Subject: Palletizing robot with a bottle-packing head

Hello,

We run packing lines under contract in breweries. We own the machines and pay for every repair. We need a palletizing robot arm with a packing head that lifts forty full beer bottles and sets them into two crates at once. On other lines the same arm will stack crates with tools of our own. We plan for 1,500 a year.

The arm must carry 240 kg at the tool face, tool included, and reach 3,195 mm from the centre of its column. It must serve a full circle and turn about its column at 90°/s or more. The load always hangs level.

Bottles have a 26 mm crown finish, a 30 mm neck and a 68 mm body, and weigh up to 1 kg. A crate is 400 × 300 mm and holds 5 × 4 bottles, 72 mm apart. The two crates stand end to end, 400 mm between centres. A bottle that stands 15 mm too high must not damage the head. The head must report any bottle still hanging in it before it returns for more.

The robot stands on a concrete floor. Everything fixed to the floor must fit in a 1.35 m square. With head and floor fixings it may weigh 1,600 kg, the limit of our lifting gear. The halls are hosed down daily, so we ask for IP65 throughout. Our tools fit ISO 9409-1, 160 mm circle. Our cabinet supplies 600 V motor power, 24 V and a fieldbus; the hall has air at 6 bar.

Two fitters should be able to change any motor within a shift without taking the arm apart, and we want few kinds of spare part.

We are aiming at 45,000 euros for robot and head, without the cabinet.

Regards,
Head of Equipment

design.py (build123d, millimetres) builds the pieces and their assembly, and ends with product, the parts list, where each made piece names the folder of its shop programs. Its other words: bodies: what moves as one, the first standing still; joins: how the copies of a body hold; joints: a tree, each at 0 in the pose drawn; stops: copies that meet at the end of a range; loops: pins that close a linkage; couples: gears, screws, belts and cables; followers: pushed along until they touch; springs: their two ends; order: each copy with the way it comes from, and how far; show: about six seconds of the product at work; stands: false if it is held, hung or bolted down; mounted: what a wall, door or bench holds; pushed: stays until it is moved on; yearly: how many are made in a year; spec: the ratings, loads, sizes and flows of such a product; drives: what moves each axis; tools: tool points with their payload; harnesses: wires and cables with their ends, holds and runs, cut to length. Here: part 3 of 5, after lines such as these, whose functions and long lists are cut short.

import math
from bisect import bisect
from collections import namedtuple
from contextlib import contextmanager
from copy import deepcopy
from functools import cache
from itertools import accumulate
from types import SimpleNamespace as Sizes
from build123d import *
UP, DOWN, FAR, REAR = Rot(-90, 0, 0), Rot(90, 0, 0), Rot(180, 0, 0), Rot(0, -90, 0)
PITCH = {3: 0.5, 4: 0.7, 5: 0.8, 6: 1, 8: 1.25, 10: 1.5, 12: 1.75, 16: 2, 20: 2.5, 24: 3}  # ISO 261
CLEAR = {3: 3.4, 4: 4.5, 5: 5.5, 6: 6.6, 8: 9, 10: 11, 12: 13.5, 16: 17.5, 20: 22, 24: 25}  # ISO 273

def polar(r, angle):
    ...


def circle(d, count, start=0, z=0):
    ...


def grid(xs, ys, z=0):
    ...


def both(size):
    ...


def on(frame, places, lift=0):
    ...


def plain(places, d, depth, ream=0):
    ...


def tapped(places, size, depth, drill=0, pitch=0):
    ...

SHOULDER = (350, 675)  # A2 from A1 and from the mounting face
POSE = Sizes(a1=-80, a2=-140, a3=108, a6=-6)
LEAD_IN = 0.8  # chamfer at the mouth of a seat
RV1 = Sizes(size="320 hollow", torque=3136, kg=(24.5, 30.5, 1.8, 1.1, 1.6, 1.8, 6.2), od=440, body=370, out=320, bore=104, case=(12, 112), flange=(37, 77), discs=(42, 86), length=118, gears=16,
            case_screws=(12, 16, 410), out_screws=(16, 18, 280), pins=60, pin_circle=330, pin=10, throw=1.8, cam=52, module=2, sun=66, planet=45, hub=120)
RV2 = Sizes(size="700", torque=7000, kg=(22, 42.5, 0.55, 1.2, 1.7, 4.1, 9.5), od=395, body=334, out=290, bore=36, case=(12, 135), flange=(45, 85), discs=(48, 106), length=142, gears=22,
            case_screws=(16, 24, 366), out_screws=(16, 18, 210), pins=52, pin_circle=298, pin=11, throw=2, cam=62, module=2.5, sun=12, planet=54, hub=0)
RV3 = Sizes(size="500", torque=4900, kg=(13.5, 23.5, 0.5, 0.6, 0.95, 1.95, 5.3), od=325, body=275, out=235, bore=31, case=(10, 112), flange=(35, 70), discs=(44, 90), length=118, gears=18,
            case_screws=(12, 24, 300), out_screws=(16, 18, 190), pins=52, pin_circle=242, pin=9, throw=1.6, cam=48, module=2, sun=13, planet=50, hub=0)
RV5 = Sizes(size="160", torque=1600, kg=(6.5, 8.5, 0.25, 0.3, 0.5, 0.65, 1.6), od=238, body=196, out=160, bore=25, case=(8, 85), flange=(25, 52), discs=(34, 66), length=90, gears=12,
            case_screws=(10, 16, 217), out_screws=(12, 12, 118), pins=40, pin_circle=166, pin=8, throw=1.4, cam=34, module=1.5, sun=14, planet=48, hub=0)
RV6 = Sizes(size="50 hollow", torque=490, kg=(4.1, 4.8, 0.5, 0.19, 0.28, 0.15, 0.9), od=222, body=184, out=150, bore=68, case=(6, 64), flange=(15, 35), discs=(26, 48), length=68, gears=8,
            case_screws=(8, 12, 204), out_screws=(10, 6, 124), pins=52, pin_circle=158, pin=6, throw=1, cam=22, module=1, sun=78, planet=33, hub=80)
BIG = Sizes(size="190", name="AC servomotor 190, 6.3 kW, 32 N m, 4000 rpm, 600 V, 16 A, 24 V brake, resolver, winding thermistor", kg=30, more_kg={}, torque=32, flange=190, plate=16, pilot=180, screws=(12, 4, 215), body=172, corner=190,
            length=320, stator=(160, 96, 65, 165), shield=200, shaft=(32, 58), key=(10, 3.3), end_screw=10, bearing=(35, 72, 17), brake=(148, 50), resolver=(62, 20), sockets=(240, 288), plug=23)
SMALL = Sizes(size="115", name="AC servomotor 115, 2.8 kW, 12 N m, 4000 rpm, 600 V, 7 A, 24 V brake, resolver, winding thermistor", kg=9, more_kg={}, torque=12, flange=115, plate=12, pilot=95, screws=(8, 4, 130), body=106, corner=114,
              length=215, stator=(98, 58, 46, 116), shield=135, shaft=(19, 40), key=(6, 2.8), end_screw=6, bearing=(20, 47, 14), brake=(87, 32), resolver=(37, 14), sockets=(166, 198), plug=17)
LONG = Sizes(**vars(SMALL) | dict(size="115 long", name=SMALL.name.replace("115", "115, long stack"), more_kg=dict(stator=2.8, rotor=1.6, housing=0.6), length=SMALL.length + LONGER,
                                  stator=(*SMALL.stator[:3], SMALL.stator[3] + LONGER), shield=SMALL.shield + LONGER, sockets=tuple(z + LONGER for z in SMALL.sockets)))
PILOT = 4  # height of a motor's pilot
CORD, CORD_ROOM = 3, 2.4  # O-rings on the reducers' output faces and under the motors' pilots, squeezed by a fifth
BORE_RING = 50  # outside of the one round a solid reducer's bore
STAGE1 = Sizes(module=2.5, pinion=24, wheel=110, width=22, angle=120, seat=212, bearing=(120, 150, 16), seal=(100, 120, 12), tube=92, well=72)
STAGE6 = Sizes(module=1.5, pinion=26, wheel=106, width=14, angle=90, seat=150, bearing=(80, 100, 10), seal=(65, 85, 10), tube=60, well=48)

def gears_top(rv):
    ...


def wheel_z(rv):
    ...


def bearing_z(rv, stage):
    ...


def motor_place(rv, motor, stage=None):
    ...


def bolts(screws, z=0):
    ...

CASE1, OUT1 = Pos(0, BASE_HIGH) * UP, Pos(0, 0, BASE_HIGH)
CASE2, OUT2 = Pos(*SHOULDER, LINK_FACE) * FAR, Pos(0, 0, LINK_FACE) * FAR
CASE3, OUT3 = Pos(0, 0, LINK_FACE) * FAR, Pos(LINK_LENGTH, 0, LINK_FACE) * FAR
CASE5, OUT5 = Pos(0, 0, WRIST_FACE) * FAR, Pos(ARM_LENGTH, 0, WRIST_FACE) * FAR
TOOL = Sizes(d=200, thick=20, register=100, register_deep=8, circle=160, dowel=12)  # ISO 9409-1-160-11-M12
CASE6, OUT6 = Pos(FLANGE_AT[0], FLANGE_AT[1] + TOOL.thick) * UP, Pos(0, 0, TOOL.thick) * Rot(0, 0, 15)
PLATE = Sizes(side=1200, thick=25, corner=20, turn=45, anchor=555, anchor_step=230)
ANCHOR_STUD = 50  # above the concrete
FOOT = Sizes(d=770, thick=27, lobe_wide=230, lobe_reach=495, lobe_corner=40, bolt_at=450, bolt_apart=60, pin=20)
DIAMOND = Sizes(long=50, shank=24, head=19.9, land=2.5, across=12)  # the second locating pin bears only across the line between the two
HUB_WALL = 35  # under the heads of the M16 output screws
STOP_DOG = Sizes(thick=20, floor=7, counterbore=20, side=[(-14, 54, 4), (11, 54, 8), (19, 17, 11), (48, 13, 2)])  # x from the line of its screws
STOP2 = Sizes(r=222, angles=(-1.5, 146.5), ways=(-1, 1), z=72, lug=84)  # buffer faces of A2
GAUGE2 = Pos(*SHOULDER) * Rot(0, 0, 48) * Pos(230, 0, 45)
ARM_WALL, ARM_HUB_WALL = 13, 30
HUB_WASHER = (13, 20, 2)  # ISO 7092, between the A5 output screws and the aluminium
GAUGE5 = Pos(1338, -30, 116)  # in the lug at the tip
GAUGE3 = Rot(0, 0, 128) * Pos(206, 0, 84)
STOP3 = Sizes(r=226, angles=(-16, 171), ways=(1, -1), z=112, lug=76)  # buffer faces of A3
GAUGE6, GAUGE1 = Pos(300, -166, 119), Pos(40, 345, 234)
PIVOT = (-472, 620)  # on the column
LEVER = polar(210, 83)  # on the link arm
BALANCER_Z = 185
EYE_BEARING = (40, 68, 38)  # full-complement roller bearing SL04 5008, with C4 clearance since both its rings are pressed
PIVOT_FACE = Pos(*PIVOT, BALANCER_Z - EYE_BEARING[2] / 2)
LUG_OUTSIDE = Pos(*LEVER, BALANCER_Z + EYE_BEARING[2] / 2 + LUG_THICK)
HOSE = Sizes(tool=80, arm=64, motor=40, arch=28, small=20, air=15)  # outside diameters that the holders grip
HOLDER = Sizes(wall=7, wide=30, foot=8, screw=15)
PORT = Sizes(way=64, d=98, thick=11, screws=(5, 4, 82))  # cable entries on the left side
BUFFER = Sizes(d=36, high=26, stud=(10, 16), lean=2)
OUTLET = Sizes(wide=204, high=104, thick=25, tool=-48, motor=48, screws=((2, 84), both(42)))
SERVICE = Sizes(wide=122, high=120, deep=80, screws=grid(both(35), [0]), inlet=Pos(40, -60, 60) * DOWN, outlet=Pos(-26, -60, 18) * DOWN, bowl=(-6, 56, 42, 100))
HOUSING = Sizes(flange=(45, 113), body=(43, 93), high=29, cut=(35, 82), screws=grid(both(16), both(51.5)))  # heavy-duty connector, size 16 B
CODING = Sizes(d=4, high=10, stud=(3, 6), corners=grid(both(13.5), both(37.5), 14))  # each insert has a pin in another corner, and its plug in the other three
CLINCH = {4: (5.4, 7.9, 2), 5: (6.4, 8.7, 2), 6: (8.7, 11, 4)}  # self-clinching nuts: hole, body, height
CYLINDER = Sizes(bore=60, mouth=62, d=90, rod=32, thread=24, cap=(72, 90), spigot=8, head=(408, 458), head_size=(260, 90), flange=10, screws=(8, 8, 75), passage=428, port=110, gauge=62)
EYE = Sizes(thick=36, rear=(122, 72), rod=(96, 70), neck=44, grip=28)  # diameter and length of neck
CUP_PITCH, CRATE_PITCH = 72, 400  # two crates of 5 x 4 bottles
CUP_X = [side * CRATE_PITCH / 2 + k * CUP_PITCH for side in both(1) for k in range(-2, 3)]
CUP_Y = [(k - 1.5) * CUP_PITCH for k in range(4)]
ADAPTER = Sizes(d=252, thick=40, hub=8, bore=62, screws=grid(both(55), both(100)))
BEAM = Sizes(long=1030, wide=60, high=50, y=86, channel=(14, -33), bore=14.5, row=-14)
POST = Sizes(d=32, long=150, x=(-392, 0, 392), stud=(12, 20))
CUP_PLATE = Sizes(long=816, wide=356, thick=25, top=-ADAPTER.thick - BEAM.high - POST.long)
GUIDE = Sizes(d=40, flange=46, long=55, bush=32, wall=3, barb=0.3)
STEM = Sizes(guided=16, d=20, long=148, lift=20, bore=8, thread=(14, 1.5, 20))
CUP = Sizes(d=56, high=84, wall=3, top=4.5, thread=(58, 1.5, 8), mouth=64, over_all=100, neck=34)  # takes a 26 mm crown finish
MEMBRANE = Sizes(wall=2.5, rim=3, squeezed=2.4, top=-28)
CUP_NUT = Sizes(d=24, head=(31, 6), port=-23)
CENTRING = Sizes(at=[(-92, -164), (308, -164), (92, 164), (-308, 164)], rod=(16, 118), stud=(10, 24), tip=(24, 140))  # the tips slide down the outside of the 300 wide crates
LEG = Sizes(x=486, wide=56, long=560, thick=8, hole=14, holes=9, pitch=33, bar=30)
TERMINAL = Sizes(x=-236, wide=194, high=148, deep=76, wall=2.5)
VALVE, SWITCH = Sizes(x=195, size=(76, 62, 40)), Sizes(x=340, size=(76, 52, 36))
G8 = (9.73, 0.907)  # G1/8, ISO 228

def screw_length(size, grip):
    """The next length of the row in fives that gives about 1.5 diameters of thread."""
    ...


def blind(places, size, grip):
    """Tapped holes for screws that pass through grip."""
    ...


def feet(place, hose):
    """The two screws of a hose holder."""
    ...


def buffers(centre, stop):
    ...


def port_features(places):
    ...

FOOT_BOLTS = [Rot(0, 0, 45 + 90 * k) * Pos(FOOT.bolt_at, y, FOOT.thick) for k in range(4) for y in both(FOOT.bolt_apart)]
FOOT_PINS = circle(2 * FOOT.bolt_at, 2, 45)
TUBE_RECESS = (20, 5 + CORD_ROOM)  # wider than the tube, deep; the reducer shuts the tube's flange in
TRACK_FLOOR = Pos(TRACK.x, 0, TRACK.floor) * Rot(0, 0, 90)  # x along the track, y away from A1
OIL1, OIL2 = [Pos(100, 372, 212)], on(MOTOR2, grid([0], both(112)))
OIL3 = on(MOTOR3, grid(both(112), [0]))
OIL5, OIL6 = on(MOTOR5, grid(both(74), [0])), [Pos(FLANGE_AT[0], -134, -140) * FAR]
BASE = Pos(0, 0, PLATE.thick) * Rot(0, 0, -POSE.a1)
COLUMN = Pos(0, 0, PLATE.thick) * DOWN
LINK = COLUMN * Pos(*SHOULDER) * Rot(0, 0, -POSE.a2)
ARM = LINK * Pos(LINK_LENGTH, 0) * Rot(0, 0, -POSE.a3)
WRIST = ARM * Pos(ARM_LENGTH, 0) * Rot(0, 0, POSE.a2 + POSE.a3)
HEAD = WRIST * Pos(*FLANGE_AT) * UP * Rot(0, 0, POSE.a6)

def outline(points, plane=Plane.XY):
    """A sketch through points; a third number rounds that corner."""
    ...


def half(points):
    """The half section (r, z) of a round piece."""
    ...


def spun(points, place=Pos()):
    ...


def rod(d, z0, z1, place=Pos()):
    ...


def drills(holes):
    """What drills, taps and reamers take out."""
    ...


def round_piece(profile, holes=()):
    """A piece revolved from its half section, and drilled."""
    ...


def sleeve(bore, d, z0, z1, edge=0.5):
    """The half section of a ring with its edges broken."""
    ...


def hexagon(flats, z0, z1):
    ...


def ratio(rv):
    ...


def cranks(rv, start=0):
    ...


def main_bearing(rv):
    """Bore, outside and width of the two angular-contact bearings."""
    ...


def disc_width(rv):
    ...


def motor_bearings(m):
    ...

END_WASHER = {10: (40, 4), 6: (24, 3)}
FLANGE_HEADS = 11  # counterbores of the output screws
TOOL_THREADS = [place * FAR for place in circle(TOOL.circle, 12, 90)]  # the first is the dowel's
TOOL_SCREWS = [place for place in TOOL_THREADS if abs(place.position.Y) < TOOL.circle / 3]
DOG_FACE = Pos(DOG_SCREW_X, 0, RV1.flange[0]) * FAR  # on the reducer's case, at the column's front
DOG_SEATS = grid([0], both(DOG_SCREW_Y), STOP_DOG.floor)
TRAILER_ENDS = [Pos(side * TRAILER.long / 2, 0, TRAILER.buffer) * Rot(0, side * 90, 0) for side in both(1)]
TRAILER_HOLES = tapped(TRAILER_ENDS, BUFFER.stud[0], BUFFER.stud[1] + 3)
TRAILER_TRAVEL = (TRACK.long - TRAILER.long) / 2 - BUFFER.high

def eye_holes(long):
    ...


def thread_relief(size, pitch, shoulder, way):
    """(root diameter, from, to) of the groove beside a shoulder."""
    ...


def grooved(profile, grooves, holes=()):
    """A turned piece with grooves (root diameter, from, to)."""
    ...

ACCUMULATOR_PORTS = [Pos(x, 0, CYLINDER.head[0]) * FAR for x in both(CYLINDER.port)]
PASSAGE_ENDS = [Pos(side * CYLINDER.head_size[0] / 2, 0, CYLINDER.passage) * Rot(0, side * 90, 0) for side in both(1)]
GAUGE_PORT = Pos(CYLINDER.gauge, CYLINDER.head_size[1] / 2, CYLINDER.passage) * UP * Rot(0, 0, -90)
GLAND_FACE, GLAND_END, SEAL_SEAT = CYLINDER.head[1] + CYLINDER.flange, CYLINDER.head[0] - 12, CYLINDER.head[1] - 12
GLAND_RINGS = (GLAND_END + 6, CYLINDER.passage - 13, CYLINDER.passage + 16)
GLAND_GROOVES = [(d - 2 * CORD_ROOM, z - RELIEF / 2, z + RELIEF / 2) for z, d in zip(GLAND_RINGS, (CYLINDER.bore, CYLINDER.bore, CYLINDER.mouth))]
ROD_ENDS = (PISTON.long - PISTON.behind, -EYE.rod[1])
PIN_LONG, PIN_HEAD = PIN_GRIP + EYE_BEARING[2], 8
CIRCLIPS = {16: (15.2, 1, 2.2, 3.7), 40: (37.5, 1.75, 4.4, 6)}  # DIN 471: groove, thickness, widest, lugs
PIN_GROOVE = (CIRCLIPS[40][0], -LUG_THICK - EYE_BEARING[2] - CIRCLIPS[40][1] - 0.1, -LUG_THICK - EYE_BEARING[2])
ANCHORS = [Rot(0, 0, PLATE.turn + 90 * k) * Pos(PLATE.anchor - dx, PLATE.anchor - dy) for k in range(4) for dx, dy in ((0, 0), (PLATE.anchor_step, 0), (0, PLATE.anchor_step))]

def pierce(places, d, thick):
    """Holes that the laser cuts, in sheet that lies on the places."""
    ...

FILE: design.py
# ================================================================ packing head
ADAPTER_PROFILE = [(ADAPTER.bore / 2 + 2, 6), (TOOL.register / 2 - 1, 6), (TOOL.register / 2 - 0.05, 5), (TOOL.register / 2 - 0.05, 0), (TOOL.d / 2, 0), (TOOL.d / 2, -ADAPTER.hub), (ADAPTER.d / 2 - 1, -ADAPTER.hub),
                   (ADAPTER.d / 2, -ADAPTER.hub - 1), (ADAPTER.d / 2, 1 - ADAPTER.thick), (ADAPTER.d / 2 - 1, -ADAPTER.thick), (ADAPTER.bore / 2, -ADAPTER.thick), (ADAPTER.bore / 2, 4)]
HEAD_PORT = Pos(0, 0, -ADAPTER.thick) * FAR
ADAPTER_HOLES = [*plain([p * FAR for p in TOOL_SCREWS], CLEAR[12], ADAPTER.thick + 1), *plain([TOOL_THREADS[0] * FAR], TOOL.dowel - 0.2, 14, TOOL.dowel),
                 *plain(on(Pos(), ADAPTER.screws, -ADAPTER.hub), CLEAR[10], ADAPTER.thick), *port_features([HEAD_PORT])[1]]


def make_head_adapter():
    return round_piece(ADAPTER_PROFILE, ADAPTER_HOLES)


def air_ports(places, deep):
    return tapped(places, G8[0], 8, deep, G8[1])


def beam_front(x, z=-BEAM.high / 2):
    return Pos(x, -BEAM.wide / 2, z) * DOWN


# The beams carry the air to the cups in their channels
BEAM_PORTS = [Pos(x + dx, BEAM.channel[0], -BEAM.high) * FAR for x in CUP_X for dx in both(CUP_PITCH / 4)]
VALVE.ports, SWITCH.ports = [Pos(-14, 12), Pos(5, -8)], [Pos(4, -8)]  # supply and outlet; the valve vents through its own silencer
SUPPLY_PORT = beam_front(VALVE.x) * VALVE.ports[0] * Pos(0, 0, -BEAM.wide) * FAR
LEG_SCREWS = [beam_front(x + dx, -15) for x in both(LEG.x) for dx in both(16)]
BLOCK_SCREWS, TERMINAL_SCREWS = grid(both(30), [0]), grid(both(70), [0])


def cross_port(front):
    return Pos(300 if front else -300, BEAM.wide / 2, BEAM.channel[1]) * UP


def beam_holes(front):
    holes = [*tapped([Pos(side * BEAM.long / 2, *BEAM.channel) * Rot(0, side * 90, 0) for side in both(1)], 16, 15, 20, 1.5), *air_ports([*BEAM_PORTS, cross_port(front)], 15),
             *blind(grid(both(55), [BEAM.row]), 10, ADAPTER.thick - ADAPTER.hub), *tapped([Pos(x, BEAM.row, -BEAM.high) * FAR for x in POST.x], POST.stud[0], POST.stud[1] + 3), *blind(LEG_SCREWS, 8, LEG.thick)]
    if front:
        holes += [*air_ports([SUPPLY_PORT], BEAM.wide + 1), *plain([beam_front(unit.x) * unit.ports[-1] for unit in (VALVE, SWITCH)], 8, 42),
                  *blind(on(beam_front(VALVE.x), BLOCK_SCREWS) + on(beam_front(SWITCH.x), BLOCK_SCREWS), 5, 40), *blind(on(beam_front(TERMINAL.x), TERMINAL_SCREWS), 6, TERMINAL.wall)]
    return holes


def beam_section():
    with BuildSketch(Plane.YZ) as profile:
        with Locations((0, -BEAM.high / 2)):
            RectangleRounded(BEAM.wide, BEAM.high, 2)
        with Locations(BEAM.channel):
            Circle(BEAM.bore / 2 - 0.25, mode=Mode.SUBTRACT)
    return profile.sketch

def make_beam(front):
    with BuildPart() as beam:
        extrude(beam_section(), BEAM.long / 2, both=True)
        add(drills(beam_holes(front)), mode=Mode.SUBTRACT)
    return beam.part


def stud_profile(d, long, stud, stud_long):
    """A round bar that hangs from z = 0 by a threaded stud."""
    return [(0, stud_long), (stud / 2 - 1.2, stud_long), (stud / 2, stud_long - 1.2), (stud / 2, 0), (d / 2 - 0.5, 0), (d / 2, -0.5), (d / 2, 0.5 - long), (d / 2 - 0.5, -long), (0, -long)]


POST_PROFILE, POST_GROOVES = stud_profile(POST.d, POST.long, *POST.stud), [thread_relief(POST.stud[0], PITCH[POST.stud[0]], 0, 1)]
POST_HOLES = blind([Pos(0, 0, -POST.long) * FAR], 8, CUP_PLATE.thick)
POSTS = grid(POST.x, both(BEAM.y - BEAM.row))


def make_post():
    return grooved(POST_PROFILE, POST_GROOVES, POST_HOLES)


CUP_PLATE_HOLES = plain(POSTS + [Pos(*at) for at in CENTRING.at], CLEAR[8], CUP_PLATE.thick + 1)


def make_cup_plate():
    with BuildPart() as plate:
        with BuildSketch():
            Rectangle(CUP_PLATE.long, CUP_PLATE.wide)
            with Locations(grid(CUP_X, CUP_Y)):
                Circle(GUIDE.d / 2, mode=Mode.SUBTRACT)
        extrude(amount=-CUP_PLATE.thick)
        chamfer(plate.edges().filter_by(GeomType.CIRCLE).group_by(Axis.Z)[-1], LEAD_IN)
        add(drills(CUP_PLATE_HOLES), mode=Mode.SUBTRACT)
    return plate.part


def guide_profile():
    """z = 0 is the plate's top. The flange lies on the plate, and the barb springs out under it."""
    r, w, bore, under = GUIDE.d / 2 + 0.045, GUIDE.wall, STEM.guided / 2 + 0.12, -CUP_PLATE.thick - 0.2
    return [(14, w), (GUIDE.flange / 2, w), (GUIDE.flange / 2, 0), (r, 0), (r, under), (r + GUIDE.barb, under), (r + GUIDE.barb, under - 0.6), (r - 0.3, under - 4), (r - 0.3, 1 - GUIDE.long),
            (r - 1.3, -GUIDE.long), (STEM.d / 2 + 1, -GUIDE.long), (STEM.d / 2 + 1, -GUIDE.bush), (bore, -GUIDE.bush), (bore, 0), (14, 0)]


def make_stem_guide():
    return round_piece(guide_profile())


STEM_STEP = GUIDE.wall + GUIDE.bush + STEM.lift
STEM_PROFILE = [(STEM.bore / 2, 0), (STEM.guided / 2 - 0.3, 0), (STEM.guided / 2, -0.6), (STEM.guided / 2, -STEM_STEP), (STEM.d / 2 - 0.5, -STEM_STEP), (STEM.d / 2, -STEM_STEP - 0.5), (STEM.d / 2, -STEM.long),
                (STEM.thread[0] / 2, -STEM.long), (STEM.thread[0] / 2, 1 - STEM.long - STEM.thread[2]), (STEM.thread[0] / 2 - 1, -STEM.long - STEM.thread[2]), (STEM.bore / 2, -STEM.long - STEM.thread[2])]
STEM_GROOVES = [thread_relief(*STEM.thread[:2], -STEM.long, -1), (CIRCLIPS[STEM.guided][0], -GUIDE.wall - 0.1, CIRCLIPS[STEM.guided][1] - GUIDE.wall)]
STEM_HOLES = air_ports([Pos()], 12)


def make_stem():
    """z = 0 is its top; the air comes down its bore."""
    return grooved(STEM_PROFILE, STEM_GROOVES, STEM_HOLES)


# Cup, nut, membrane and mouth ring: z = 0 is the stem's shoulder. The nut clamps the cup's top against it, airtight.
def cup_profile(stock=0):
    """stock: what the moulding has on its collar before the thread is cut."""
    r, w, hole, collar, end = CUP.d / 2, CUP.wall, STEM.thread[0] / 2 + 0.2, CUP.thread[0] / 2 + stock, -CUP.high
    mouth = [(collar + 0.2, end)] if stock else [(collar, end + 1), (collar - 1, end)]
    return [(hole, 0), (r - 3, 0, 10), (r - 0.1, end + CUP.thread[2]), (collar, end + CUP.thread[2]), *mouth, (r - w, end), (r - w - 3, -CUP.top, 7), (hole + 0.1, -CUP.top)]


def make_cup():
    return round_piece(cup_profile())


NUT_SEAT = MEMBRANE.top - MEMBRANE.rim  # the membrane hangs on the nut's head
NUT_END = NUT_SEAT - CUP_NUT.head[1]
CUP_NUT_PROFILE = [(0, -CUP.top), (CUP_NUT.d / 2 - 0.8, -CUP.top), (CUP_NUT.d / 2, -CUP.top - 1.5), (CUP_NUT.d / 2, NUT_SEAT), *sleeve(0, CUP_NUT.head[0], NUT_END, NUT_SEAT, 0.8)[1:5], (0, NUT_END)]
CUP_NUT_HOLES = [*tapped([Pos(0, 0, -CUP.top)], STEM.thread[0], 18, 21, STEM.thread[1]), *plain([Pos(CUP_NUT.d / 2, 0, CUP_NUT.port) * Rot(0, 90, 0)], 5, CUP_NUT.d + 1),
                 *plain([place * FAR for place in circle(19, 2, 90, NUT_END)], 3, 4)]  # thread, air way, holes for a pin spanner


def make_cup_nut():
    return round_piece(CUP_NUT_PROFILE, CUP_NUT_HOLES)


def make_membrane():
    """A sleeve that the air in the cup presses round the bottle's neck and on to the nut's head; the mouth ring clamps its rim."""
    r, w, z, hole = CUP.neck / 2, MEMBRANE.wall, -CUP.high, CUP_NUT.d / 2 - 0.5
    return round_piece([(hole, MEMBRANE.top), (r + w - 1, MEMBRANE.top, 3), (r + w, z, 1), (CUP.d / 2, z), (CUP.d / 2, z - MEMBRANE.rim), (r, z - MEMBRANE.rim, 2), (r - 1, NUT_SEAT, 1), (hole, NUT_SEAT)])


RING_TOP, RING_LEDGE = CUP.thread[2] - CUP.high, -CUP.high - MEMBRANE.squeezed


def mouth_ring_profile(bore):
    """It screws on to the cup as far as its thread goes; the funnel leads the bottle in."""
    r, hole, minor, end = CUP.mouth / 2, CUP.neck / 2 + 1, CUP.thread[0] / 2 - 0.8, -CUP.over_all
    run_out = [(minor, -CUP.high), (bore / 2, -CUP.high)] * (bore / 2 > minor + 0.1)
    return [(bore / 2, RING_TOP), (r - 0.5, RING_TOP), (r, RING_TOP - 0.5), (r, RING_LEDGE - 3), (r - 3.5, end), (r - 6, end), (hole, RING_LEDGE - 3), (hole, RING_LEDGE), (minor, RING_LEDGE), *run_out]


def make_mouth_ring():
    return round_piece(mouth_ring_profile(CUP.thread[0]))


CENTRING_ROD_PROFILE, CENTRING_ROD_GROOVES = stud_profile(*CENTRING.rod, *CENTRING.stud), [thread_relief(CENTRING.stud[0], PITCH[CENTRING.stud[0]], 0, 1)]
CENTRING_ROD_HOLES = blind([Pos(0, 0, -CENTRING.rod[1]) * FAR], 8, CUP_PLATE.thick)
CENTRING_TIP_PROFILE = [(0, 0), (CENTRING.rod[0] / 2 + 1, 0), (CENTRING.tip[0] / 2, -6), (CENTRING.tip[0] / 2, -70), (5, 3 - CENTRING.tip[1]), (2, -CENTRING.tip[1]), (0, -CENTRING.tip[1])]
CENTRING_TIP_HOLES = tapped([Pos()], CENTRING.stud[0], CENTRING.stud[1] + 4)


def make_centring_rod():
    return grooved(CENTRING_ROD_PROFILE, CENTRING_ROD_GROOVES, CENTRING_ROD_HOLES)


def make_centring_tip():
    return round_piece(CENTRING_TIP_PROFILE, CENTRING_TIP_HOLES)


BAR_DROP = LEG.long - 22  # cross bar below the beams' tops


def make_leg():
    """y = 0 is level with the beam's top."""
    with BuildPart() as leg:
        with BuildSketch():
            RectangleRounded(LEG.wide, LEG.long, 6, align=(Align.CENTER, Align.MAX))
            with Locations([(0, -54 - k * LEG.pitch) for k in range(LEG.holes)]):
                Circle(LEG.hole / 2, mode=Mode.SUBTRACT)
            with Locations(*grid(both(16), [-15]), (0, -BAR_DROP)):
                Circle(CLEAR[8] / 2, mode=Mode.SUBTRACT)
        extrude(amount=LEG.thick)
    return leg.part


BAR_LONG = 2 * BEAM.y + BEAM.wide
BAR_FACE = Pos(LEG.bar / 2, 0, 0) * Rot(0, 90, 0)
BARRIER_SCREWS = grid([0], both(CUP_PITCH))
CROSS_BAR_HOLES = [*blind([Pos(0, BAR_LONG / 2, 0) * UP, Pos(0, -BAR_LONG / 2, 0) * DOWN], 8, LEG.thick), *blind(on(BAR_FACE, BARRIER_SCREWS), 5, 20)]


def make_cross_bar():
    with BuildPart() as bar:
        Box(LEG.bar, BAR_LONG, LEG.bar)
        add(drills(CROSS_BAR_HOLES), mode=Mode.SUBTRACT)
    return bar.part


# ================================================================ other bought parts
HEADS = {3: (5.5, 2.5), 4: (7, 3), 5: (8.5, 4), 6: (10, 5), 8: (13, 6), 10: (16, 8), 12: (18, 10), 16: (24, 14)}  # ISO 4762: head and key


def make_screw(size, long):
    r, (head, key) = size / 2, HEADS[size]
    with BuildPart() as screw:
        revolve(half([(0, -long), (r - 0.5, -long), (r, 0.5 - long), (r, 0), (head / 2, 0), (head / 2, 0.9 * size), (0.44 * head, size), (0, size)]), Axis.Z)
        add(hexagon(key, 0.45 * size, size), mode=Mode.SUBTRACT)
    return screw.part


def make_bolt(size, long):
    """ISO 4017."""
    r, high = size / 2, 0.625 * size
    with BuildPart() as bolt:
        revolve(half([(0, -long), (r - 1, -long), (r, 1 - long), (r, 0), (1.8 * r, 0), (1.8 * r, 0.8 * high), (1.45 * r, high), (0, high)]), Axis.Z)
        add(hexagon(1.5 * size, -long, high), mode=Mode.INTERSECT)
    return bolt.part


def make_nut(size, flats, high):
    with BuildPart() as nut:
        add(hexagon(flats, 0, high))
        Hole(size / 2)
    return nut.part


def make_lock_nut():
    """ISO 7040, M6."""
    with BuildPart() as nut:
        add(hexagon(10, 0, 5.2))
        add(round_piece([(0, 5), (4.7, 5), (4.7, 5.2), (4, 7), (0, 7)]))
        Hole(3)
    return nut.part


def make_clinch_nut(size):
    hole, d, high = CLINCH[size]
    return round_piece([(size / 2, -0.9), (hole / 2, -0.9), (hole / 2, 0), (d / 2, 0), (d / 2, high), (size / 2, high)])


def make_stud(size, z0, z1):
    return round_piece([(0, z0), (size / 2, z0), (size / 2, z1 - math.copysign(0.6, z1)), (size / 2 - 0.6, z1), (0, z1)])


def make_washer(bore, d, thick):
    return round_piece(sleeve(bore, d, 0, thick, 0.2))


def make_dowel(d, long):
    return round_piece([(0, 0), (d / 2 - 1, 0), (d / 2, 1), (d / 2, long - 1), (d / 2 - 1, long), (0, long)])


def make_diamond_pin():
    """Its lands lie on y."""
    r, head = FOOT.pin / 2, DIAMOND.head / 2
    with BuildPart() as pin:
        revolve(half([(0, 0), (r - 1, 0), (r, 1), (r, DIAMOND.shank), (head, DIAMOND.shank), (head, DIAMOND.long - 2), (head - 1, DIAMOND.long), (0, DIAMOND.long)]), Axis.Z)
        for side in both(1):
            flats = [(DIAMOND.land / 2, head), (DIAMOND.across / 2, 0), (DIAMOND.land / 2, -head), (FOOT.pin, -head), (FOOT.pin, head)]
            extrude(outline([(side * x, side * y) for x, y in flats], Plane.XY.offset(DIAMOND.shank)), DIAMOND.long, dir=(0, 0, 1), mode=Mode.SUBTRACT)
    return pin.part


def make_screw_plug():
    with BuildPart() as plug:
        revolve(half([(0, -12), (7, -12), (8, -11), (8, 0), (11, 0), (11, 4.5), (10.5, 5), (0, 5)]), Axis.Z)
        add(hexagon(8, -2.5, 5), mode=Mode.SUBTRACT)
    return plug.part


def make_buffer():
    (stud, long), r = BUFFER.stud, BUFFER.d / 2
    return round_piece([(0, -long), (stud / 2, -long), (stud / 2, 0), (r, 0), (r - 1, BUFFER.high, 5), (0, BUFFER.high)])


def make_gauge_cartridge():
    """The probe that zeroes an axis screws on in place of the cap."""
    with BuildPart() as cartridge:
        revolve(half([(0, -6), (4, -6), (4, 0), (8, 0), (8, 6), (10, 6), (10, 16), (8, 18), (0, 18)]), Axis.Z)
        add(hexagon(17, 0, 5))
    return cartridge.part


def hose_axis(place, hose):
    return place * Pos(0, 0, hose / 2 + HOLDER.wall) * Rot(0, 90, 0)


def make_hose_holder(hose):
    with BuildPart() as holder:
        with BuildSketch():
            RectangleRounded(HOLDER.wide, hose + 2 * HOLDER.screw + 16, 6)
        extrude(amount=HOLDER.foot)
        add(spun(sleeve(hose - 4, hose + 2 * HOLDER.wall - 0.4, -HOLDER.wide / 2, HOLDER.wide / 2, 1.5), hose_axis(Pos(), hose)))
        Box(HOLDER.wide - 8, 0.8 * hose, hose / 2, align=(Align.CENTER, Align.CENTER, Align.MIN))
        with Locations((0, 0, hose + 2 * HOLDER.wall)):  # the catch of the hinged half
            Box(HOLDER.wide - 10, hose / 4, 8)
        add([rod(hose, -HOLDER.wide, HOLDER.wide, hose_axis(Pos(), hose)), *[rod(CLEAR[6], 0, HOLDER.foot, p) for p in feet(Pos(), hose)]], mode=Mode.SUBTRACT)
    return holder.part


def make_cable_entry(hose):
    with BuildPart() as entry:
        revolve(half([(hose / 2, 0), (PORT.d / 2, 0), (PORT.d / 2, PORT.thick - 1), (PORT.d / 2 - 1, PORT.thick), (hose / 2 + 12, PORT.thick), (hose / 2 + 6, PORT.thick + 8), (hose / 2, PORT.thick + 8)]), Axis.Z)
        pierce(bolts(PORT.screws), CLEAR[PORT.screws[0]], PORT.thick)
    return entry.part


def make_conduit_flange():
    with BuildPart() as flange:
        with BuildSketch():
            RectangleRounded(OUTLET.wide, OUTLET.high, 18)
        extrude(amount=OUTLET.thick)
        chamfer(flange.faces().sort_by(Axis.Z)[-1].edges(), 2)
        for places, d in (([Pos(OUTLET.tool, 0)], HOSE.tool), ([Pos(OUTLET.motor, 0)], HOSE.motor), (grid(*OUTLET.screws), CLEAR[6])):
            pierce(places, d, OUTLET.thick)
    return flange.part


def fitting_high(tube):
    return 13 + tube


def make_push_in_fitting(tube):
    r, top = tube / 2, fitting_high(tube)
    with BuildPart() as fitting:
        revolve(half([(0, -6), (G8[0] / 2 - 0.5, -6), (G8[0] / 2, -5.5), (G8[0] / 2, 0), (r + 2.9, 0), (r + 2.9, top - 2.5), (r + 2, top - 2.5), (r + 2, top), (0, top)]), Axis.Z)
        add(hexagon(10 + r, 0, 5))
        add([rod(0.75 * tube, -6, 2), rod(tube + 0.2, 2, top)], mode=Mode.SUBTRACT)
    return fitting.part


def make_connector_housing():
    with BuildPart() as housing:
        with BuildSketch():
            RectangleRounded(*HOUSING.flange, 4)
        extrude(amount=4)
        with BuildSketch():
            RectangleRounded(*HOUSING.body, 5)
        extrude(amount=HOUSING.high)
        with Locations(grid([0], both(HOUSING.body[1] / 2 + 3), HOUSING.high - 9)):  # locking levers
            Box(20, 7, 14)
        Box(*HOUSING.cut, 3 * HOUSING.high, mode=Mode.SUBTRACT)
        pierce(HOUSING.screws, CLEAR[4], 4)
    return housing.part


def make_connector_insert():
    with BuildPart() as insert:
        Box(*HOUSING.cut, 14, align=(Align.CENTER, Align.CENTER, Align.MIN))
        Box(HOUSING.cut[0] - 3, HOUSING.cut[1] - 6, 14, align=(Align.CENTER, Align.CENTER, Align.MAX))
        with Locations(grid((-10, 0, 10), range(-30, 31, 12), 19)):
            Box(2.5, 2.5, 10)
        add([rod(CODING.stud[0], -CODING.stud[1] - 1, 0, place) for place in CODING.corners], mode=Mode.SUBTRACT)
    return insert.part


def make_coding_pin():
    (stud, long), r = CODING.stud, CODING.d / 2
    return round_piece([(0, -long), (stud / 2, -long), (stud / 2, 0), (r, 0), (r, CODING.high - 0.5), (r - 0.5, CODING.high), (0, CODING.high)])


def make_panel_fitting(high, bore):
    """A round socket, air coupling or blanking plug with an M20 x 1.5 neck."""
    hollow = [(bore / 2, high), (bore / 2, -14)] if bore else [(4, high), (4, 1), (0, 1), (0, -14)]
    return round_piece([(10, -14), (10, 0), (18, 0), (18, 3), (16.5, 4), (12, 4), (11.5, high), *hollow])


def make_data_socket():
    with BuildPart() as socket:
        add(make_panel_fitting(18, 16))
        add([rod(17, -14, 4), *[rod(1, 3, 11, place) for place in circle(11, 9) + circle(4, 3)]])  # the insert and its twelve pins
    return socket.part


def m12_socket(place):
    """Adds an M12 receptacle whose mouth is at place."""
    add(rod(12, -13, 0, place))
    add(spun(sleeve(8, 10, -9, 1, 0.2), place), mode=Mode.SUBTRACT)


def make_service_unit():
    """Filter, regulator and shut-off valve for the cups' air."""
    x, z, d, long = SERVICE.bowl
    with BuildPart() as unit:
        Box(SERVICE.wide, SERVICE.high, SERVICE.deep, align=(Align.CENTER, Align.CENTER, Align.MIN))
        chamfer(unit.edges(), 4)
        with Locations(grid([0], (-20, 14), SERVICE.deep)):
            Box(SERVICE.wide, 4, 4, mode=Mode.SUBTRACT)
        add(spun([(0, 0), (d / 2, 0), (d / 2, long - 12, 12), (5, long - 12), (5, long), (0, long)], Pos(x, -SERVICE.high / 2, z) * DOWN))
        add([*[rod(G8[0], -9, 0, port) for port in (SERVICE.inlet, SERVICE.outlet)], *[rod(6, 0, 13, place) for place in SERVICE.screws]], mode=Mode.SUBTRACT)
    return unit.part


VALVE.socket = Pos(-VALVE.size[0] / 2 - 12, 8, 22) * REAR
SWITCH.socket = Pos(0, -SWITCH.size[1] / 2 - 12, 22) * DOWN


def make_air_block(block):
    """The valve or the pressure switch: each sits on its ports in the front beam."""
    with BuildPart() as unit:
        Box(*block.size, align=(Align.CENTER, Align.CENTER, Align.MIN))
        chamfer(unit.edges().group_by(Axis.Z)[-1] + unit.edges().filter_by(Axis.Z), 2)
        with Locations((0, 0, block.size[2])):
            Box(36, block.size[1] - 20, 2, mode=Mode.SUBTRACT)
        m12_socket(block.socket)
        add([rod(d, 0, deep, port) for port in block.ports for d, deep in ((14, 1.6), (8, 8))], mode=Mode.SUBTRACT)
        pierce(BLOCK_SCREWS, CLEAR[5], block.size[2])
    return unit.part


TERMINAL.lid_screws = grid(both(TERMINAL.wide / 2 - 8), both(TERMINAL.high / 2 - 8), TERMINAL.deep)
TERMINAL.sockets = {"supply": Pos(-30, 48, -12) * FAR, "valve": Pos(TERMINAL.wide / 2 + 12, 8, 22) * Rot(0, 90, 0), "switch": Pos(TERMINAL.wide / 2 + 12, -40, 50) * Rot(0, 90, 0),
                    "barrier": Pos(-TERMINAL.wide / 2 - 12, 0, 40) * REAR}


def make_terminal_box():
    """A sealed box with the fieldbus terminals inside."""
    with BuildPart() as box:
        with BuildSketch():
            RectangleRounded(TERMINAL.wide, TERMINAL.high, 6)
        extrude(amount=TERMINAL.deep)
        offset(amount=-TERMINAL.wall, openings=box.faces().sort_by(Axis.Z)[-1])
        add([rod(13, 1 - TERMINAL.deep, 0, place) for place in TERMINAL.lid_screws])
        with Locations((0, -10, 1)):
            Box(96, 70, 56, align=(Align.CENTER, Align.CENTER, Align.MIN))
        for place in TERMINAL.sockets.values():
            m12_socket(place)
        add([rod(4, -12, 0, place) for place in TERMINAL.lid_screws], mode=Mode.SUBTRACT)
        pierce(TERMINAL_SCREWS, CLEAR[6], TERMINAL.wall)
    return box.part


def make_terminal_lid():
    with BuildPart() as lid:
        with BuildSketch(Plane.XY.offset(TERMINAL.deep)):
            RectangleRounded(TERMINAL.wide, TERMINAL.high, 6)
        extrude(amount=4)
        chamfer(lid.faces().sort_by(Axis.Z)[-1].edges(), 2)
        pierce(TERMINAL.lid_screws, CLEAR[4], 4)
    return lid.part


BARRIER_SOCKET = Pos(-LEG.bar / 2 - 12, -90, 12) * REAR


def make_barrier(thick):
    """The light barrier that looks along the four rows for bottles, or its thinner reflector."""
    with BuildPart() as barrier:
        Box(LEG.bar, BAR_LONG - 2, thick, align=(Align.CENTER, Align.CENTER, Align.MIN))
        add([rod(10, thick - 1, thick, Pos(0, y)) for y in CUP_Y], mode=Mode.SUBTRACT)
        pierce(BARRIER_SCREWS, CLEAR[5], thick)
        if thick > 10:
            m12_socket(BARRIER_SOCKET)
    return barrier.part


# ================================================================ layout: where each copy sits, on which body, and in which order it is fitted
ORANGE, BLACK, PALE = "#e2600f paint", "#1c1d20 paint", "anodised aluminium"
PIECES, PLACES, BODIES = {}, {}, {"base": []}
JOINTS, COUPLES, JOINS, STOPS, DRIVES = [], [], [], [], []
BENCH = [[]]  # the order, and the groups that are being built aside


def xyz(vector):
    return [round(v, 6) + 0.0 for v in vector]


def axis_of(place):
    return xyz(Plane(place).z_dir)


def thread(male, d, pitch, place, long):
    return {"male": male, "d": d, "pitch": pitch, "from": xyz(place.position), "to": xyz((place * Pos(0, 0, -long)).position)}


def threads_of(holes):
    return [thread(False, h.tap, h.pitch, h.place, h.tap_depth) for h in holes if h.tap]


def made(name, material, finish, **words):
    PIECES[name] = {"folder": name.lower().replace(" ", "_"), "material": material, "finish": finish, **words}
    return name


def bought(name, sold_as, finish, material=None, grams=None, **words):
    PIECES[name] = {"bought": sold_as, "finish": finish, **({"material": material, "grams": round(grams, 1)} if material else {}), **words}
    return name


def fit(piece, on_body, *places):
    """Places copies of a piece, and gives their names."""
    known = PLACES.setdefault(piece, [])
    names = [f"{piece}-{len(known) + k}" for k in range(1, len(places) + 1)]
    known += places
    BODIES.setdefault(on_body, []).extend(names)
    return names


def step(names, way=None, travel=80, **words):
    """A step of the order; the copies come along the z of way."""
    BENCH[-1].append({"put": names, **({"from": axis_of(way), "travel": travel} if way is not None else {}), **words})
    return names[0]


def mount(piece, on_body, *places, travel=80):
    """Places copies that each come along their own z, and gives the first."""
    ways = {}
    for name, place in zip(names := fit(piece, on_body, *places), places):
        ways.setdefault(tuple(round(v, 4) for v in axis_of(place)), (place, []))[1].append(name)
    for place, group in ways.values():
        step(group, place if BENCH[-1] else None, travel)
    return names[0]


def screws(size, long, on_body, frame, places, grip, travel=0):
    return mount(bought(f"Screw M{size}x{long}", f"ISO4762 M{size}x{long}", "blackened steel" if size > 10 else "zinc steel"), on_body, *on(frame, places, grip), travel=travel or long + 5)


def o_ring(bore, cord):
    return bought(f"O-ring {bore}x{cord}", f"ORING {bore}x{cord}", "black rubber")  # all NBR; drawn round and stretched to their seats


def face_ring(d, on_body, floor):
    """Lays an O-ring on the floor of a recess that is d across; the oil presses it against the wall."""
    mount(o_ring(d - 2 * CORD, CORD), on_body, floor * Pos(0, 0, CORD_ROOM / 2), travel=240)


def clinch_nuts(size, sheet, on_body, frame, holes, thick):
    places = [frame * hole.place * FAR * Pos(0, 0, thick) for hole in holes]
    nuts = fit(bought(f"Clinch nut M{size}", f"CLINCH M{size}", "zinc steel"), on_body, *places)
    step(nuts, places[0], 6)
    for nut in nuts:
        join(nut, sheet)


@contextmanager
def aside(name, way, travel):
    """What is fitted inside is built on the bench, and then comes along the z of way."""
    BENCH.append([])
    yield
    steps = BENCH.pop()
    BENCH[-1].append({"group": name, "steps": steps})
    step([f"@{name}"], way, travel)


def hinge(name, on_body, moves, place, travel=None):
    JOINTS.append({"name": name, "type": "hinge", "on": on_body, "moves": moves, "at": xyz(place.position), "axis": axis_of(place), **({"range": travel} if travel else {})})


def join(a, b, how="press"):
    JOINS.append([a, b, how])


def turn_to(place):
    return math.degrees(math.atan2(place.position.Y, place.position.X))


def turn_between(a, b):
    """The angle of frame b about the z of frame a."""
    x = Plane(a.inverse() * b).x_dir
    return math.degrees(math.atan2(x.Y, x.X))


# ---------------------------------------------------------------- the five drives
# sign: 1 where the joint turns the reducer's output, -1 where it turns the case. sockets: the motor's side that has them, and their swivel.
# The controller sets A5 from A2 and A3 to keep the flange level; its range is what that takes
AXES = {
    "A1": Sizes(rv=RV1, motor=BIG, stage=STAGE1, housing="column", output="base", case=COLUMN * CASE1, out=BASE * OUT1, sign=-1, sockets=(0, 0), range=(-185, 185), pose=POSE.a1, speed=105),
    "A2": Sizes(rv=RV2, motor=BIG, stage=None, housing="column", output="link arm", case=COLUMN * CASE2, out=LINK * OUT2, sign=1, sockets=(180, -90), range=(-140, -5), pose=POSE.a2, speed=101),
    "A3": Sizes(rv=RV3, motor=BIG, stage=None, housing="arm", output="link arm", case=ARM * CASE3, out=LINK * OUT3, sign=-1, sockets=(-90, 90), range=(0, 155), pose=POSE.a3, speed=107),
    "A5": Sizes(rv=RV5, motor=LONG, stage=None, housing="wrist", output="arm", case=WRIST * CASE5, out=ARM * OUT5, sign=-1, sockets=(-90, 90), range=(-135, 90), pose=-POSE.a2 - POSE.a3, speed=173),
    "A6": Sizes(rv=RV6, motor=SMALL, stage=STAGE6, housing="wrist", output="head", case=WRIST * CASE6, out=HEAD * OUT6, sign=1, sockets=(90, -90), range=(-350, 350), pose=POSE.a6, speed=242)}
for name, a in AXES.items():
    a.crank = -a.rv.pins * turn_between(a.case, a.out)
    a.sun = a.out * Rot(0, 0, 180 / a.rv.sun * (1 - a.rv.planet % 2) - a.rv.planet / a.rv.sun * a.crank)
    a.flange = a.case * motor_place(a.rv, a.motor, a.stage)
    sun = turn_between(a.flange, a.sun)
    a.rotor = a.flange * Rot(0, 0, 180 + 180 / a.stage.pinion - a.stage.wheel / a.stage.pinion * sun if a.stage else sun)
    a.socket = [a.flange * Rot(0, 0, a.sockets[0]) * Pos(a.motor.body / 2, side * (a.motor.plug - 1), z) * Rot(0, 90, 0) * Rot(0, 0, a.sockets[1]) for side, z in zip(both(1), a.motor.sockets)]
    hinge(name, *(a.housing, a.output)[::a.sign], a.case, [end - a.pose for end in a.range])


def reducer(axis):
    """Places the parts of an axis's reducer, and gives their names."""
    a = AXES[axis]
    rv, wide = a.rv, main_bearing(a.rv)[2]
    sold_as = f"two-stage cycloidal reducer, size {rv.size}, {ratio(rv):.1f} to 1, {rv.torque} N m"
    part = lambda name, kg, finish="ground steel", material="bearing steel", **words: bought(f"{axis} {name}", sold_as, finish, material, 1000 * kg, **words)
    case_kg, carrier_kg, sun_kg, outer_kg, inner_kg, crank_kg, disc_kg = rv.kg
    size, bearings = rv.out_screws[0], [Pos(0, 0, rv.discs[0] - wide), Pos(0, 0, rv.discs[1])]
    tapped_face = [thread(False, size, PITCH[size], place * FAR, 1.8 * size + 1) for place in bolts(rv.out_screws)]
    sun_body = f"{axis} centre gear" if a.stage else f"{axis} motor"
    case, = fit(part("reducer case", case_kg, ORANGE, "steel"), a.housing, a.case)
    carrier, = fit(part("reducer carrier", carrier_kg, material="steel", threads=tapped_face), a.output, a.out)
    sun, = fit(part("centre gear" if a.stage else "input gear", sun_kg), sun_body, a.sun)
    names = [case, carrier, sun, *fit(part("main bearing outer ring", outer_kg), a.housing, *on(a.case, bearings)), *fit(part("main bearing inner ring", inner_kg), a.output, *on(a.out, bearings)),
             *fit(part("output seal", rv.out / 2500, "black rubber", "rubber"), a.housing, a.case * Pos(0, 0, rv.case[0])),
             *fit(part("case O-ring", rv.body / 36000, "black rubber", "rubber"), a.housing, a.case * Pos(0, 0, rv.flange[1] + 12))]
    geared = lambda follows, drive, by, *between: COUPLES.append({"follows": follows, "drive": drive, "ratio": by, "between": list(between), "unit": True})
    for k, place in enumerate(on(a.out, cranks(rv)), 1):
        names += fit(part("crankshaft", crank_kg), f"{axis} crank {k}", place * Rot(0, 0, a.crank))
        hinge(f"{axis} crank {k}", a.output, f"{axis} crank {k}", place * Pos(0, 0, rv.discs[1]))
    for k in (0, 1):
        shift = Pos(*polar(rv.throw, a.crank + 180 * k), rv.discs[0] + 0.5 + k * (disc_width(rv) + 1))
        names += fit(part("cycloid disc", disc_kg), f"{axis} disc {k + 1}", a.out * shift * Rot(0, 0, 180 * k))
        hinge(f"{axis} disc {k + 1}", f"{axis} crank 1", f"{axis} disc {k + 1}", a.out * shift * cranks(rv)[0], sorted(a.sign * rv.pins * (end - a.pose) for end in a.range))
        geared(f"{axis} disc {k + 1}", axis, a.sign * rv.pins, names[-1], carrier if a.sign > 0 else case)
    for k in (1, 2, 3):
        geared(f"{axis} crank {k}", f"{axis} disc 1", -1, f"{axis} crankshaft-{k}", f"{axis} cycloid disc-1")
    hinge(sun_body, a.housing, sun_body, a.case * Pos(0, 0, gears_top(rv)))
    geared(sun_body, f"{axis} crank 1", -ratio(rv) / rv.pins, sun, f"{axis} crankshaft-1")
    return names


def fit_reducer(axis):
    """The reducer goes into its housing from the output side; a hollow one meets its centre gear there, which has had wheel and bearing pressed on at the bench."""
    a = AXES[axis]
    rv, stage, below, parts = a.rv, a.stage, a.case * FAR, reducer(axis)
    housing = {"column": "Column-1", "arm": "Arm-1", "wrist": "Wrist frame-1"}[a.housing]
    if stage:
        z = bearing_z(rv, stage)
        seal = bought(f"{axis} tube seal", "rotary shaft seal %g x %g x %g, type A, nbr" % stage.seal, "black rubber", "rubber", 0.7 * stage.seal[0])
        join(mount(seal, a.housing, a.case * Pos(0, 0, z + stage.bearing[2] + 3 + stage.seal[2]) * FAR, travel=200), housing)
        ring = lambda side: bought(f"{axis} centre bearing {side} ring", "thin section bearing %g x %g x %g, radial" % stage.bearing, "ground steel", "bearing steel", 1.1 * stage.bearing[2] ** 2 - 30)
        outer, inner = fit(ring("outer"), a.housing, a.case * Pos(0, 0, z)) + fit(ring("inner"), f"{axis} centre gear", a.sun * Pos(0, 0, z))
        with aside(f"{axis} gear unit", below, 220):
            gear = step([f"{axis} centre gear-1"])
            join(mount(made(f"{axis} spur wheel", "case-hardening steel 16MnCr5", "ground steel"), f"{axis} centre gear", a.sun * Pos(0, 0, wheel_z(rv))), gear)
            step([outer, inner], a.case, 40)
            join(inner, gear)
        join(outer, housing, "glue")  # slid home to its shoulder with medium-strength anaerobic retaining compound, oil-proof to 150 C
        parts.remove(gear)
    step(parts, below, 260)
    size, grip = rv.case_screws[0], rv.flange[1] - rv.flange[0]
    places = [place * FAR for place in bolts(rv.case_screws, rv.flange[0])]
    screws(size, screw_length(size, grip), a.housing, a.case, places[1:-1] if axis == "A1" else places, 0)
    if axis == "A1":  # its two front screws hold the stop's dog too
        mount(made("Stop dog", "steel C45", "blackened steel"), a.housing, a.case * DOG_FACE)
        screws(size, screw_length(size, grip + STOP_DOG.floor), a.housing, a.case * DOG_FACE, DOG_SEATS, 0)


def fit_motor(axis):
    a = AXES[axis]
    m, turning = a.motor, f"{axis} motor"
    part = lambda name, share, finish="steel", material="steel", **words: bought(f"Motor {m.size} {name}", m.name, finish, material, 1000 * (m.kg * share + m.more_kg.get(name, 0)), **words)
    bearings, tip = [Pos(0, 0, z) for z in motor_bearings(m)], Pos(0, 0, -m.shaft[1]) * FAR
    stator, = fit(part("stator", 0.38, "copper"), a.housing, a.flange)
    rotor, = fit(part("rotor", 0.23, threads=[thread(False, m.end_screw, PITCH[m.end_screw], tip, 2.6 * m.end_screw)]), turning, a.rotor)
    fixed = [part("housing", 0.13, BLACK, "aluminium"), part("rear shield", 0.04, BLACK, "aluminium"), part("cover", 0.05, BLACK, "aluminium"), part("brake", 0.11, "zinc steel"), part("resolver stator", 0.008, "copper")]
    names = [stator, rotor, *[fit(piece, a.housing, a.flange)[0] for piece in fixed], *[fit(piece, turning, a.rotor)[0] for piece in (part("brake disc", 0.02), part("resolver rotor", 0.004))],
             *fit(part("bearing outer ring", 0.005), a.housing, *on(a.flange, bearings)), *fit(part("bearing inner ring", 0.005), turning, *on(a.rotor, bearings)),
             *fit(part("shaft seal", 0.0006, "black rubber", "rubber"), a.housing, a.flange * Pos(0, 0, 8) * FAR), *(sockets := fit(part("socket", 0.004, "nickel", "zinc"), a.housing, *a.socket))]
    a.socket_names = sockets
    face_ring(m.pilot, a.housing, a.flange * Pos(0, 0, -PILOT - CORD_ROOM))
    if a.stage:
        with aside(f"{axis} motor with pinion", a.flange, 420):
            step(names)
            pinion = step(fit(made(f"{axis} pinion", "case-hardening steel 16MnCr5", "ground steel"), turning, a.rotor), a.rotor * FAR)
            d, thick = END_WASHER[m.end_screw]
            mount(bought(f"End washer M{m.end_screw}", f"shaft end washer {d} x {CLEAR[m.end_screw]} x {thick}", "blackened steel", "steel", d * d * thick / 175), turning, a.rotor * tip * Pos(0, 0, 1))
            screws(m.end_screw, 25 if m is BIG else 16, turning, a.rotor, [tip], 1 + thick)
        hinge(turning, a.housing, turning, a.flange)
        COUPLES.append({"follows": turning, "drive": f"{axis} centre gear", "ratio": -a.stage.wheel / a.stage.pinion, "between": [pinion, f"{axis} spur wheel-1"]})
    else:
        step(names, a.flange, 200)
        screws(m.end_screw, 45 if m is BIG else 30, turning, a.sun, [Pos(0, 0, a.rv.length + 1) * FAR], 0)
    screws(m.screws[0], screw_length(m.screws[0], m.plate), a.housing, a.flange, bolts(m.screws), m.plate)
    at_joint = min(a.rv.torque, 0.8 * m.torque * ratio(a.rv) * (a.stage.wheel / a.stage.pinion if a.stage else 1))
    # With the arm level and the full payload, A3 holds about its rated torque; what speeds it up comes out of the peak.
    DRIVES.append({"joint": axis, "by": [stator, rotor], "rated": round(at_joint, -1), "peak": round(2.5 * at_joint, -2), "speed": a.speed, "brake": True})


def bolt_output(axis, wall):
    a = AXES[axis]
    size = a.rv.out_screws[0]
    screws(size, screw_length(size, wall), a.output, a.out, [place * FAR for place in bolts(a.rv.out_screws)], wall)


def seal_output(axis):
    a = AXES[axis]
    face_ring(a.stage.seal[0] + TUBE_RECESS[0] if a.stage else BORE_RING, a.output, a.out * Pos(0, 0, -CORD_ROOM))


def fit_cable_tube(axis, into):
    a = AXES[axis]
    join(mount(made(f"{axis} cable tube", "steel C45", "blackened steel"), a.output, a.out, travel=30), into)
    seal_output(axis)


def plugs(on_body, frame, places):
    mount(bought("Screw plug", "hydraulic blanking plug VSTI M16x1.5 ED, hexagon socket 8, captive NBR seal, 400 bar", "zinc steel", "steel", 28, threads=[thread(True, 16, 1.5, Pos(), 12)]), on_body, *on(frame, places), travel=20)


def cartridges(on_body, frame, *places):
    mount(bought("Gauge cartridge", "zeroing cartridge M8x1 with cap", "#e6e3d8 plastic", "steel", 25, threads=[thread(True, 8, 1, Pos(), 6)]), on_body, *on(frame, places), travel=25)


def stop_buffers(on_body, frame, places):
    size, long = BUFFER.stud
    mount(bought("Stop buffer", "polyurethane stop buffer 36 x 26, M10 stud", "#e6e3d8 plastic", "rubber", 45, threads=[thread(True, size, PITCH[size], Pos(), long)]), on_body, *on(frame, places), travel=20)


def holder(hose, on_body, place, long=20):
    """Screws a hose holder on, and gives the hold that it makes."""
    name = mount(bought(f"Hose holder {hose}", f"hinged polyamide conduit clamp for {hose} mm", "black plastic", "PA6", 1.6 * hose), on_body, place, travel=30)
    screws(6, long, on_body, Pos(), feet(place, hose), HOLDER.foot)
    return hold(name, hose_axis(place, hose))


def hold(name, place):
    return {"by": name, "at": xyz(place.position), "along": axis_of(place)}


def cable_entry(hose, on_body, place):
    name = mount(bought(f"Cable entry {hose}", f"split cable gland with flange, for {hose} mm", "black plastic", "PA6", 110), on_body, place, travel=30)
    screws(5, 20, on_body, place, bolts(PORT.screws), PORT.thick)
    return hold(name, place * Pos(0, 0, PORT.thick / 2 + 4))


def fitting_piece(tube):
    return bought(f"Push-in fitting {tube}", f"push-in pneumatic fitting G1/8, {tube} mm tube, straight, 10 bar", "nickel", "brass", 8 + tube, threads=[thread(True, *G8, Pos(), 6)])

def hose_end(name, place, tube):
    return {"on": name, "by": "fitting", "at": xyz((place * Pos(0, 0, 2 if tube > 6 else fitting_high(tube))).position), "out": axis_of(place)}


def fitting(tube, on_body, place):
    """Screws a push-in fitting in, and gives the end that it makes for a hose."""
    return hose_end(mount(fitting_piece(tube), on_body, place, travel=12), place, tube)


def circlip(shaft, grams):
    return bought(f"Circlip {shaft}", f"shaft circlip DIN 471 {shaft} x {CIRCLIPS[shaft][1]}", "blackened steel", "spring steel", grams, flexible=True)


def eye_bearing(eye, eye_body, pin_body, place):
    ring = lambda side: bought(f"Eye bearing {side} ring", "full-complement cylindrical roller bearing SL04 5008 C4, 40 x 68 x 38, sealed", "ground steel", "bearing steel", 270)
    outer, inner = fit(ring("outer"), eye_body, place * Pos(0, 0, -EYE.thick / 2)) + fit(ring("inner"), pin_body, place * Pos(0, 0, -EYE_BEARING[2] / 2))
    step([outer, inner], place, 50)
    join(outer, eye)
    return inner


HOLDS, ENDS = {}, {}

# ---------------------------------------------------------------- base and column
step(fit(made("Floor plate", "mild steel S235", "#8fa3b3 paint"), "base", BASE))
# The studs are bonded into the concrete floor, which is not drawn and which holds them while their nuts are tightened
stud = bought("Anchor stud", "resin-bonded anchor stud M20", "zinc steel", "steel", 140, threads=[thread(True, 20, PITCH[20], Pos(0, 0, ANCHOR_STUD), ANCHOR_STUD)])
step(ANCHOR_STUDS := fit(stud, "base", *on(BASE, ANCHORS, -PLATE.thick)), BASE)
mount(bought("Washer M20", "ISO7089 M20", "zinc steel"), "base", *on(BASE, ANCHORS))
mount(bought("Nut M20", "ISO4032 M20", "zinc steel"), "base", *on(BASE, ANCHORS, 3))
ROUND_PIN, DIAMOND_PIN = on(BASE, FOOT_PINS, -DIAMOND.shank)
join(mount(bought("Base dowel", "ISO2338 20x50", "steel"), "base", ROUND_PIN), "Floor plate-1")
diamond_pin = bought("Base diamond pin", "diamond locating pin 20 x 50, hardened, head 19.9", "steel", "steel", 92)
join(mount(diamond_pin, "base", DIAMOND_PIN * Rot(0, 0, turn_to(FOOT_PINS[0]))), "Floor plate-1")
with aside("base and column", BASE, 100):
    step(fit(made("Column", "ductile iron", ORANGE), "column", COLUMN))
    fit_reducer("A1")
    with aside("base with tube", BASE * FAR, 260):
        step(fit(made("Base", "ductile iron", BLACK), "base", BASE))
        fit_cable_tube("A1", "Base-1")
        with aside("trailing stop", BASE, 60):
            step(fit(made("Stop slide", "steel C45", "blackened steel", threads=threads_of(TRAILER_HOLES)), "stop slide", BASE * TRACK_FLOOR))
            stop_buffers("stop slide", BASE * TRACK_FLOOR, TRAILER_ENDS)
    bolt_output("A1", HUB_WALL)
JOINTS.append({"name": "stop slide", "type": "slide", "on": "base", "moves": "stop slide", "at": xyz((BASE * TRACK_FLOOR).position), "axis": axis_of(BASE * TRACK_FLOOR * TRAILER_ENDS[1]),
               "range": list(both(TRAILER_TRAVEL)), "lifts_off": True})
STOPS += [{"joint": "stop slide", "at": end, "between": [f"Stop buffer-{k}", "Base-1"]} for k, end in enumerate(both(TRAILER_TRAVEL), 1)]
mount(bought("Washer M24", "ISO7089 M24", "zinc steel"), "base", *on(BASE, FOOT_BOLTS))
mount(bought("Base bolt", "ISO4017 M24x55", "zinc steel"), "base", *on(BASE, FOOT_BOLTS, 4))
fit_motor("A1")
stop_buffers("column", COLUMN, buffers(Pos(*SHOULDER), STOP2))
fit_reducer("A2")
fit_motor("A2")
plugs("column", COLUMN, OIL1 + OIL2)  # A1 and A6 are filled through the motor's seat and sucked empty through their plug; the oil is not drawn
cartridges("column", COLUMN, GAUGE1, GAUGE2)

# ---------------------------------------------------------------- counterbalance: 150 bar with the link arm upright, 230 bar and 46 kN at full reach
# It is fitted empty and charged afterwards. The M24 threads of eyes and piston are set with threadlocker; accumulators and gauge bring their own port seals
PIVOT_AT, EYE_AT = (COLUMN * Pos(*PIVOT, BALANCER_Z)).position, (LINK * Pos(*LEVER, BALANCER_Z)).position
BALANCER = Location(Plane(PIVOT_AT, x_dir=(EYE_AT - PIVOT_AT).cross(Vector(0, 1, 0)), z_dir=EYE_AT - PIVOT_AT))
ROD = BALANCER * Pos(0, 0, (EYE_AT - PIVOT_AT).length)
BELLOWS_LONG = (EYE_AT - PIVOT_AT).length - EYE.rod[1] - 4 - GLAND_FACE
REAR_EYE, ROD_EYE = BALANCER * UP * Rot(0, 0, -90), ROD * UP * Rot(0, 0, 90)
rod_thread = lambda male, z, way: thread(male, CYLINDER.thread, 2, Pos(0, 0, z) * way, EYE.grip - 1)
with aside("counterbalance", COLUMN, 150):
    step(fit(made("Barrel", "structural steel S355", BLACK), "balancer", BALANCER))
    step(fit(made("Barrel end", "structural steel S355", BLACK, threads=[rod_thread(True, CYLINDER.cap[0], Pos())]), "balancer", BALANCER), BALANCER * FAR)
    join("Barrel end-1", "Barrel-1", "weld")  # MIG, in the vee round the rim
    with aside("rear eye", BALANCER * FAR, 40):
        step(fit(made("Rear eye", "steel C45", BLACK, threads=threads_of(eye_holes(EYE.rear[1]))), "balancer", REAR_EYE))
        rear_ring = eye_bearing("Rear eye-1", "balancer", "column", REAR_EYE)
    with aside("piston and rod", BALANCER, 320):
        step(fit(made("Piston rod", "alloy steel 42CrMo4", "chrome", threads=[rod_thread(True, ROD_ENDS[0], Pos()), rod_thread(True, ROD_ENDS[1], FAR)]), "balancer rod", ROD))
        step(fit(o_ring(21, 2.5), "balancer rod", ROD * Pos(0, 0, ROD_ENDS[0] - 2.2)), in_place="opened")
        step(fit(made("Piston", "ductile iron", "blackened steel", threads=[rod_thread(False, ROD_ENDS[0], Pos())]), "balancer rod", ROD), ROD * FAR)
        step(fit(bought("Piston seal", "hydraulic piston seal 60 x 50 x 8, polyurethane, 400 bar", "blue rubber", "rubber", 8), "balancer rod", ROD), in_place="opened")
    mount(made("Manifold", "steel C45", BLACK), "balancer", BALANCER, travel=260)
    with aside("gland", BALANCER, 260):
        step(fit(made("Gland", "ductile iron", "blackened steel"), "balancer", BALANCER))
        join(mount(bought("Rod seal", "hydraulic rod seal 32 x 42 x 7, polyurethane u-cup, 400 bar", "blue rubber", "rubber", 4), "balancer", BALANCER * Pos(0, 0, SEAL_SEAT) * FAR), "Gland-1")
        step([fit(o_ring(int(root), CORD), "balancer", BALANCER * Pos(0, 0, z))[0] for z, (root, *_) in zip(GLAND_RINGS, GLAND_GROOVES)], in_place="opened")
    screws(8, 75, "balancer", BALANCER, bolts(CYLINDER.screws), GLAND_FACE)
    mount(bought("Bellows", "rod bellows 50 / 32, 16 folds, 70 to 350 long", "black rubber", "rubber", 90), "balancer", BALANCER * Pos(0, 0, GLAND_FACE), travel=200)
    with aside("rod eye", BALANCER, 40):
        step(fit(made("Rod eye", "steel C45", BLACK, threads=threads_of(eye_holes(EYE.rod[1]))), "balancer rod", ROD_EYE))
        rod_ring = eye_bearing("Rod eye-1", "balancer rod", "link arm", ROD_EYE)
    plugs("balancer", BALANCER, PASSAGE_ENDS)
    mount(bought("Accumulator", "diaphragm accumulator 0.95 l, 330 bar, nitrogen, M18x1.5", BLACK, "steel", 4200, threads=[thread(True, 18, 1.5, Pos(), 12)]), "balancer", *on(BALANCER, ACCUMULATOR_PORTS), travel=20)
    gauge = "back-entry pressure gauge 63, 0 to 400 bar, G1/4"
    step(fit(bought("Pressure gauge", gauge, BLACK, "steel", 190, threads=[thread(True, 13.16, 1.337, Pos(), 11)]), "balancer", BALANCER * GAUGE_PORT)
         + fit(bought("Gauge dial", gauge, "white paint", "aluminium", 6), "balancer", BALANCER * GAUGE_PORT), BALANCER * GAUGE_PORT)
mount(made("Balancer pin", "alloy steel 42CrMo4", "blackened steel"), "column", COLUMN * PIVOT_FACE * Pos(0, 0, EYE_BEARING[2]), travel=120)
mount("End washer M10", "column", COLUMN * PIVOT_FACE * Pos(0, 0, EYE_BEARING[2] + PIN_HEAD))
screws(10, 130, "column", COLUMN, [PIVOT_FACE], EYE_BEARING[2] + PIN_HEAD + END_WASHER[10][1])

# ---------------------------------------------------------------- link arm, arm and wrist
with aside("link arm with rings", LINK, 200):
    step(fit(made("Link arm", "ductile iron", ORANGE), "link arm", LINK))
    seal_output("A2")
    seal_output("A3")
bolt_output("A2", HUB_WALL)
mount("Balancer pin", "link arm", LINK * LUG_OUTSIDE, travel=150)
for pin, seats in (("Balancer pin-1", ("Column-1", rear_ring)), ("Balancer pin-2", ("Link arm-1", rod_ring))):
    for seat in seats:
        join(pin, seat)
step(fit(circlip(EYE_BEARING[0], 6), "link arm", LINK * LUG_OUTSIDE * Pos(0, 0, PIN_GROOVE[1] + 0.05)), LINK * FAR, 12)
with aside("arm", ARM * FAR, 120):
    step(fit(made("Arm", "aluminium A356", ORANGE), "arm", ARM))
    seal_output("A5")
    stop_buffers("arm", ARM, buffers(Pos(), STOP3))
    fit_reducer("A3")
    fit_motor("A3")
    plugs("arm", ARM, OIL3)
    cartridges("arm", ARM, GAUGE3, GAUGE5)
bolt_output("A3", HUB_WALL)
with aside("wrist", WRIST * FAR, 200):
    step(fit(made("Wrist frame", "aluminium A356", ORANGE), "wrist", WRIST))
    for axis in ("A5", "A6"):
        fit_reducer(axis)
        fit_motor(axis)
    with aside("flange with tube", HEAD * FAR, 200):
        step(fit(made("Tool flange", "alloy steel 42CrMo4", "blackened steel"), "head", AXES["A6"].out))
        fit_cable_tube("A6", "Tool flange-1")
    bolt_output("A6", TOOL.thick - FLANGE_HEADS)
    plugs("wrist", WRIST, OIL5 + OIL6)
    cartridges("wrist", WRIST, GAUGE6)
hub_washer = bought("Hardened washer M12", "hardened washer ISO 7092, %g x %g x %g, 300 HV" % HUB_WASHER, "blackened steel", "steel", 2.8)
mount(hub_washer, "arm", *on(AXES["A5"].out, [place * FAR for place in bolts(RV5.out_screws)], ARM_HUB_WALL))
bolt_output("A5", ARM_HUB_WALL + HUB_WASHER[2])
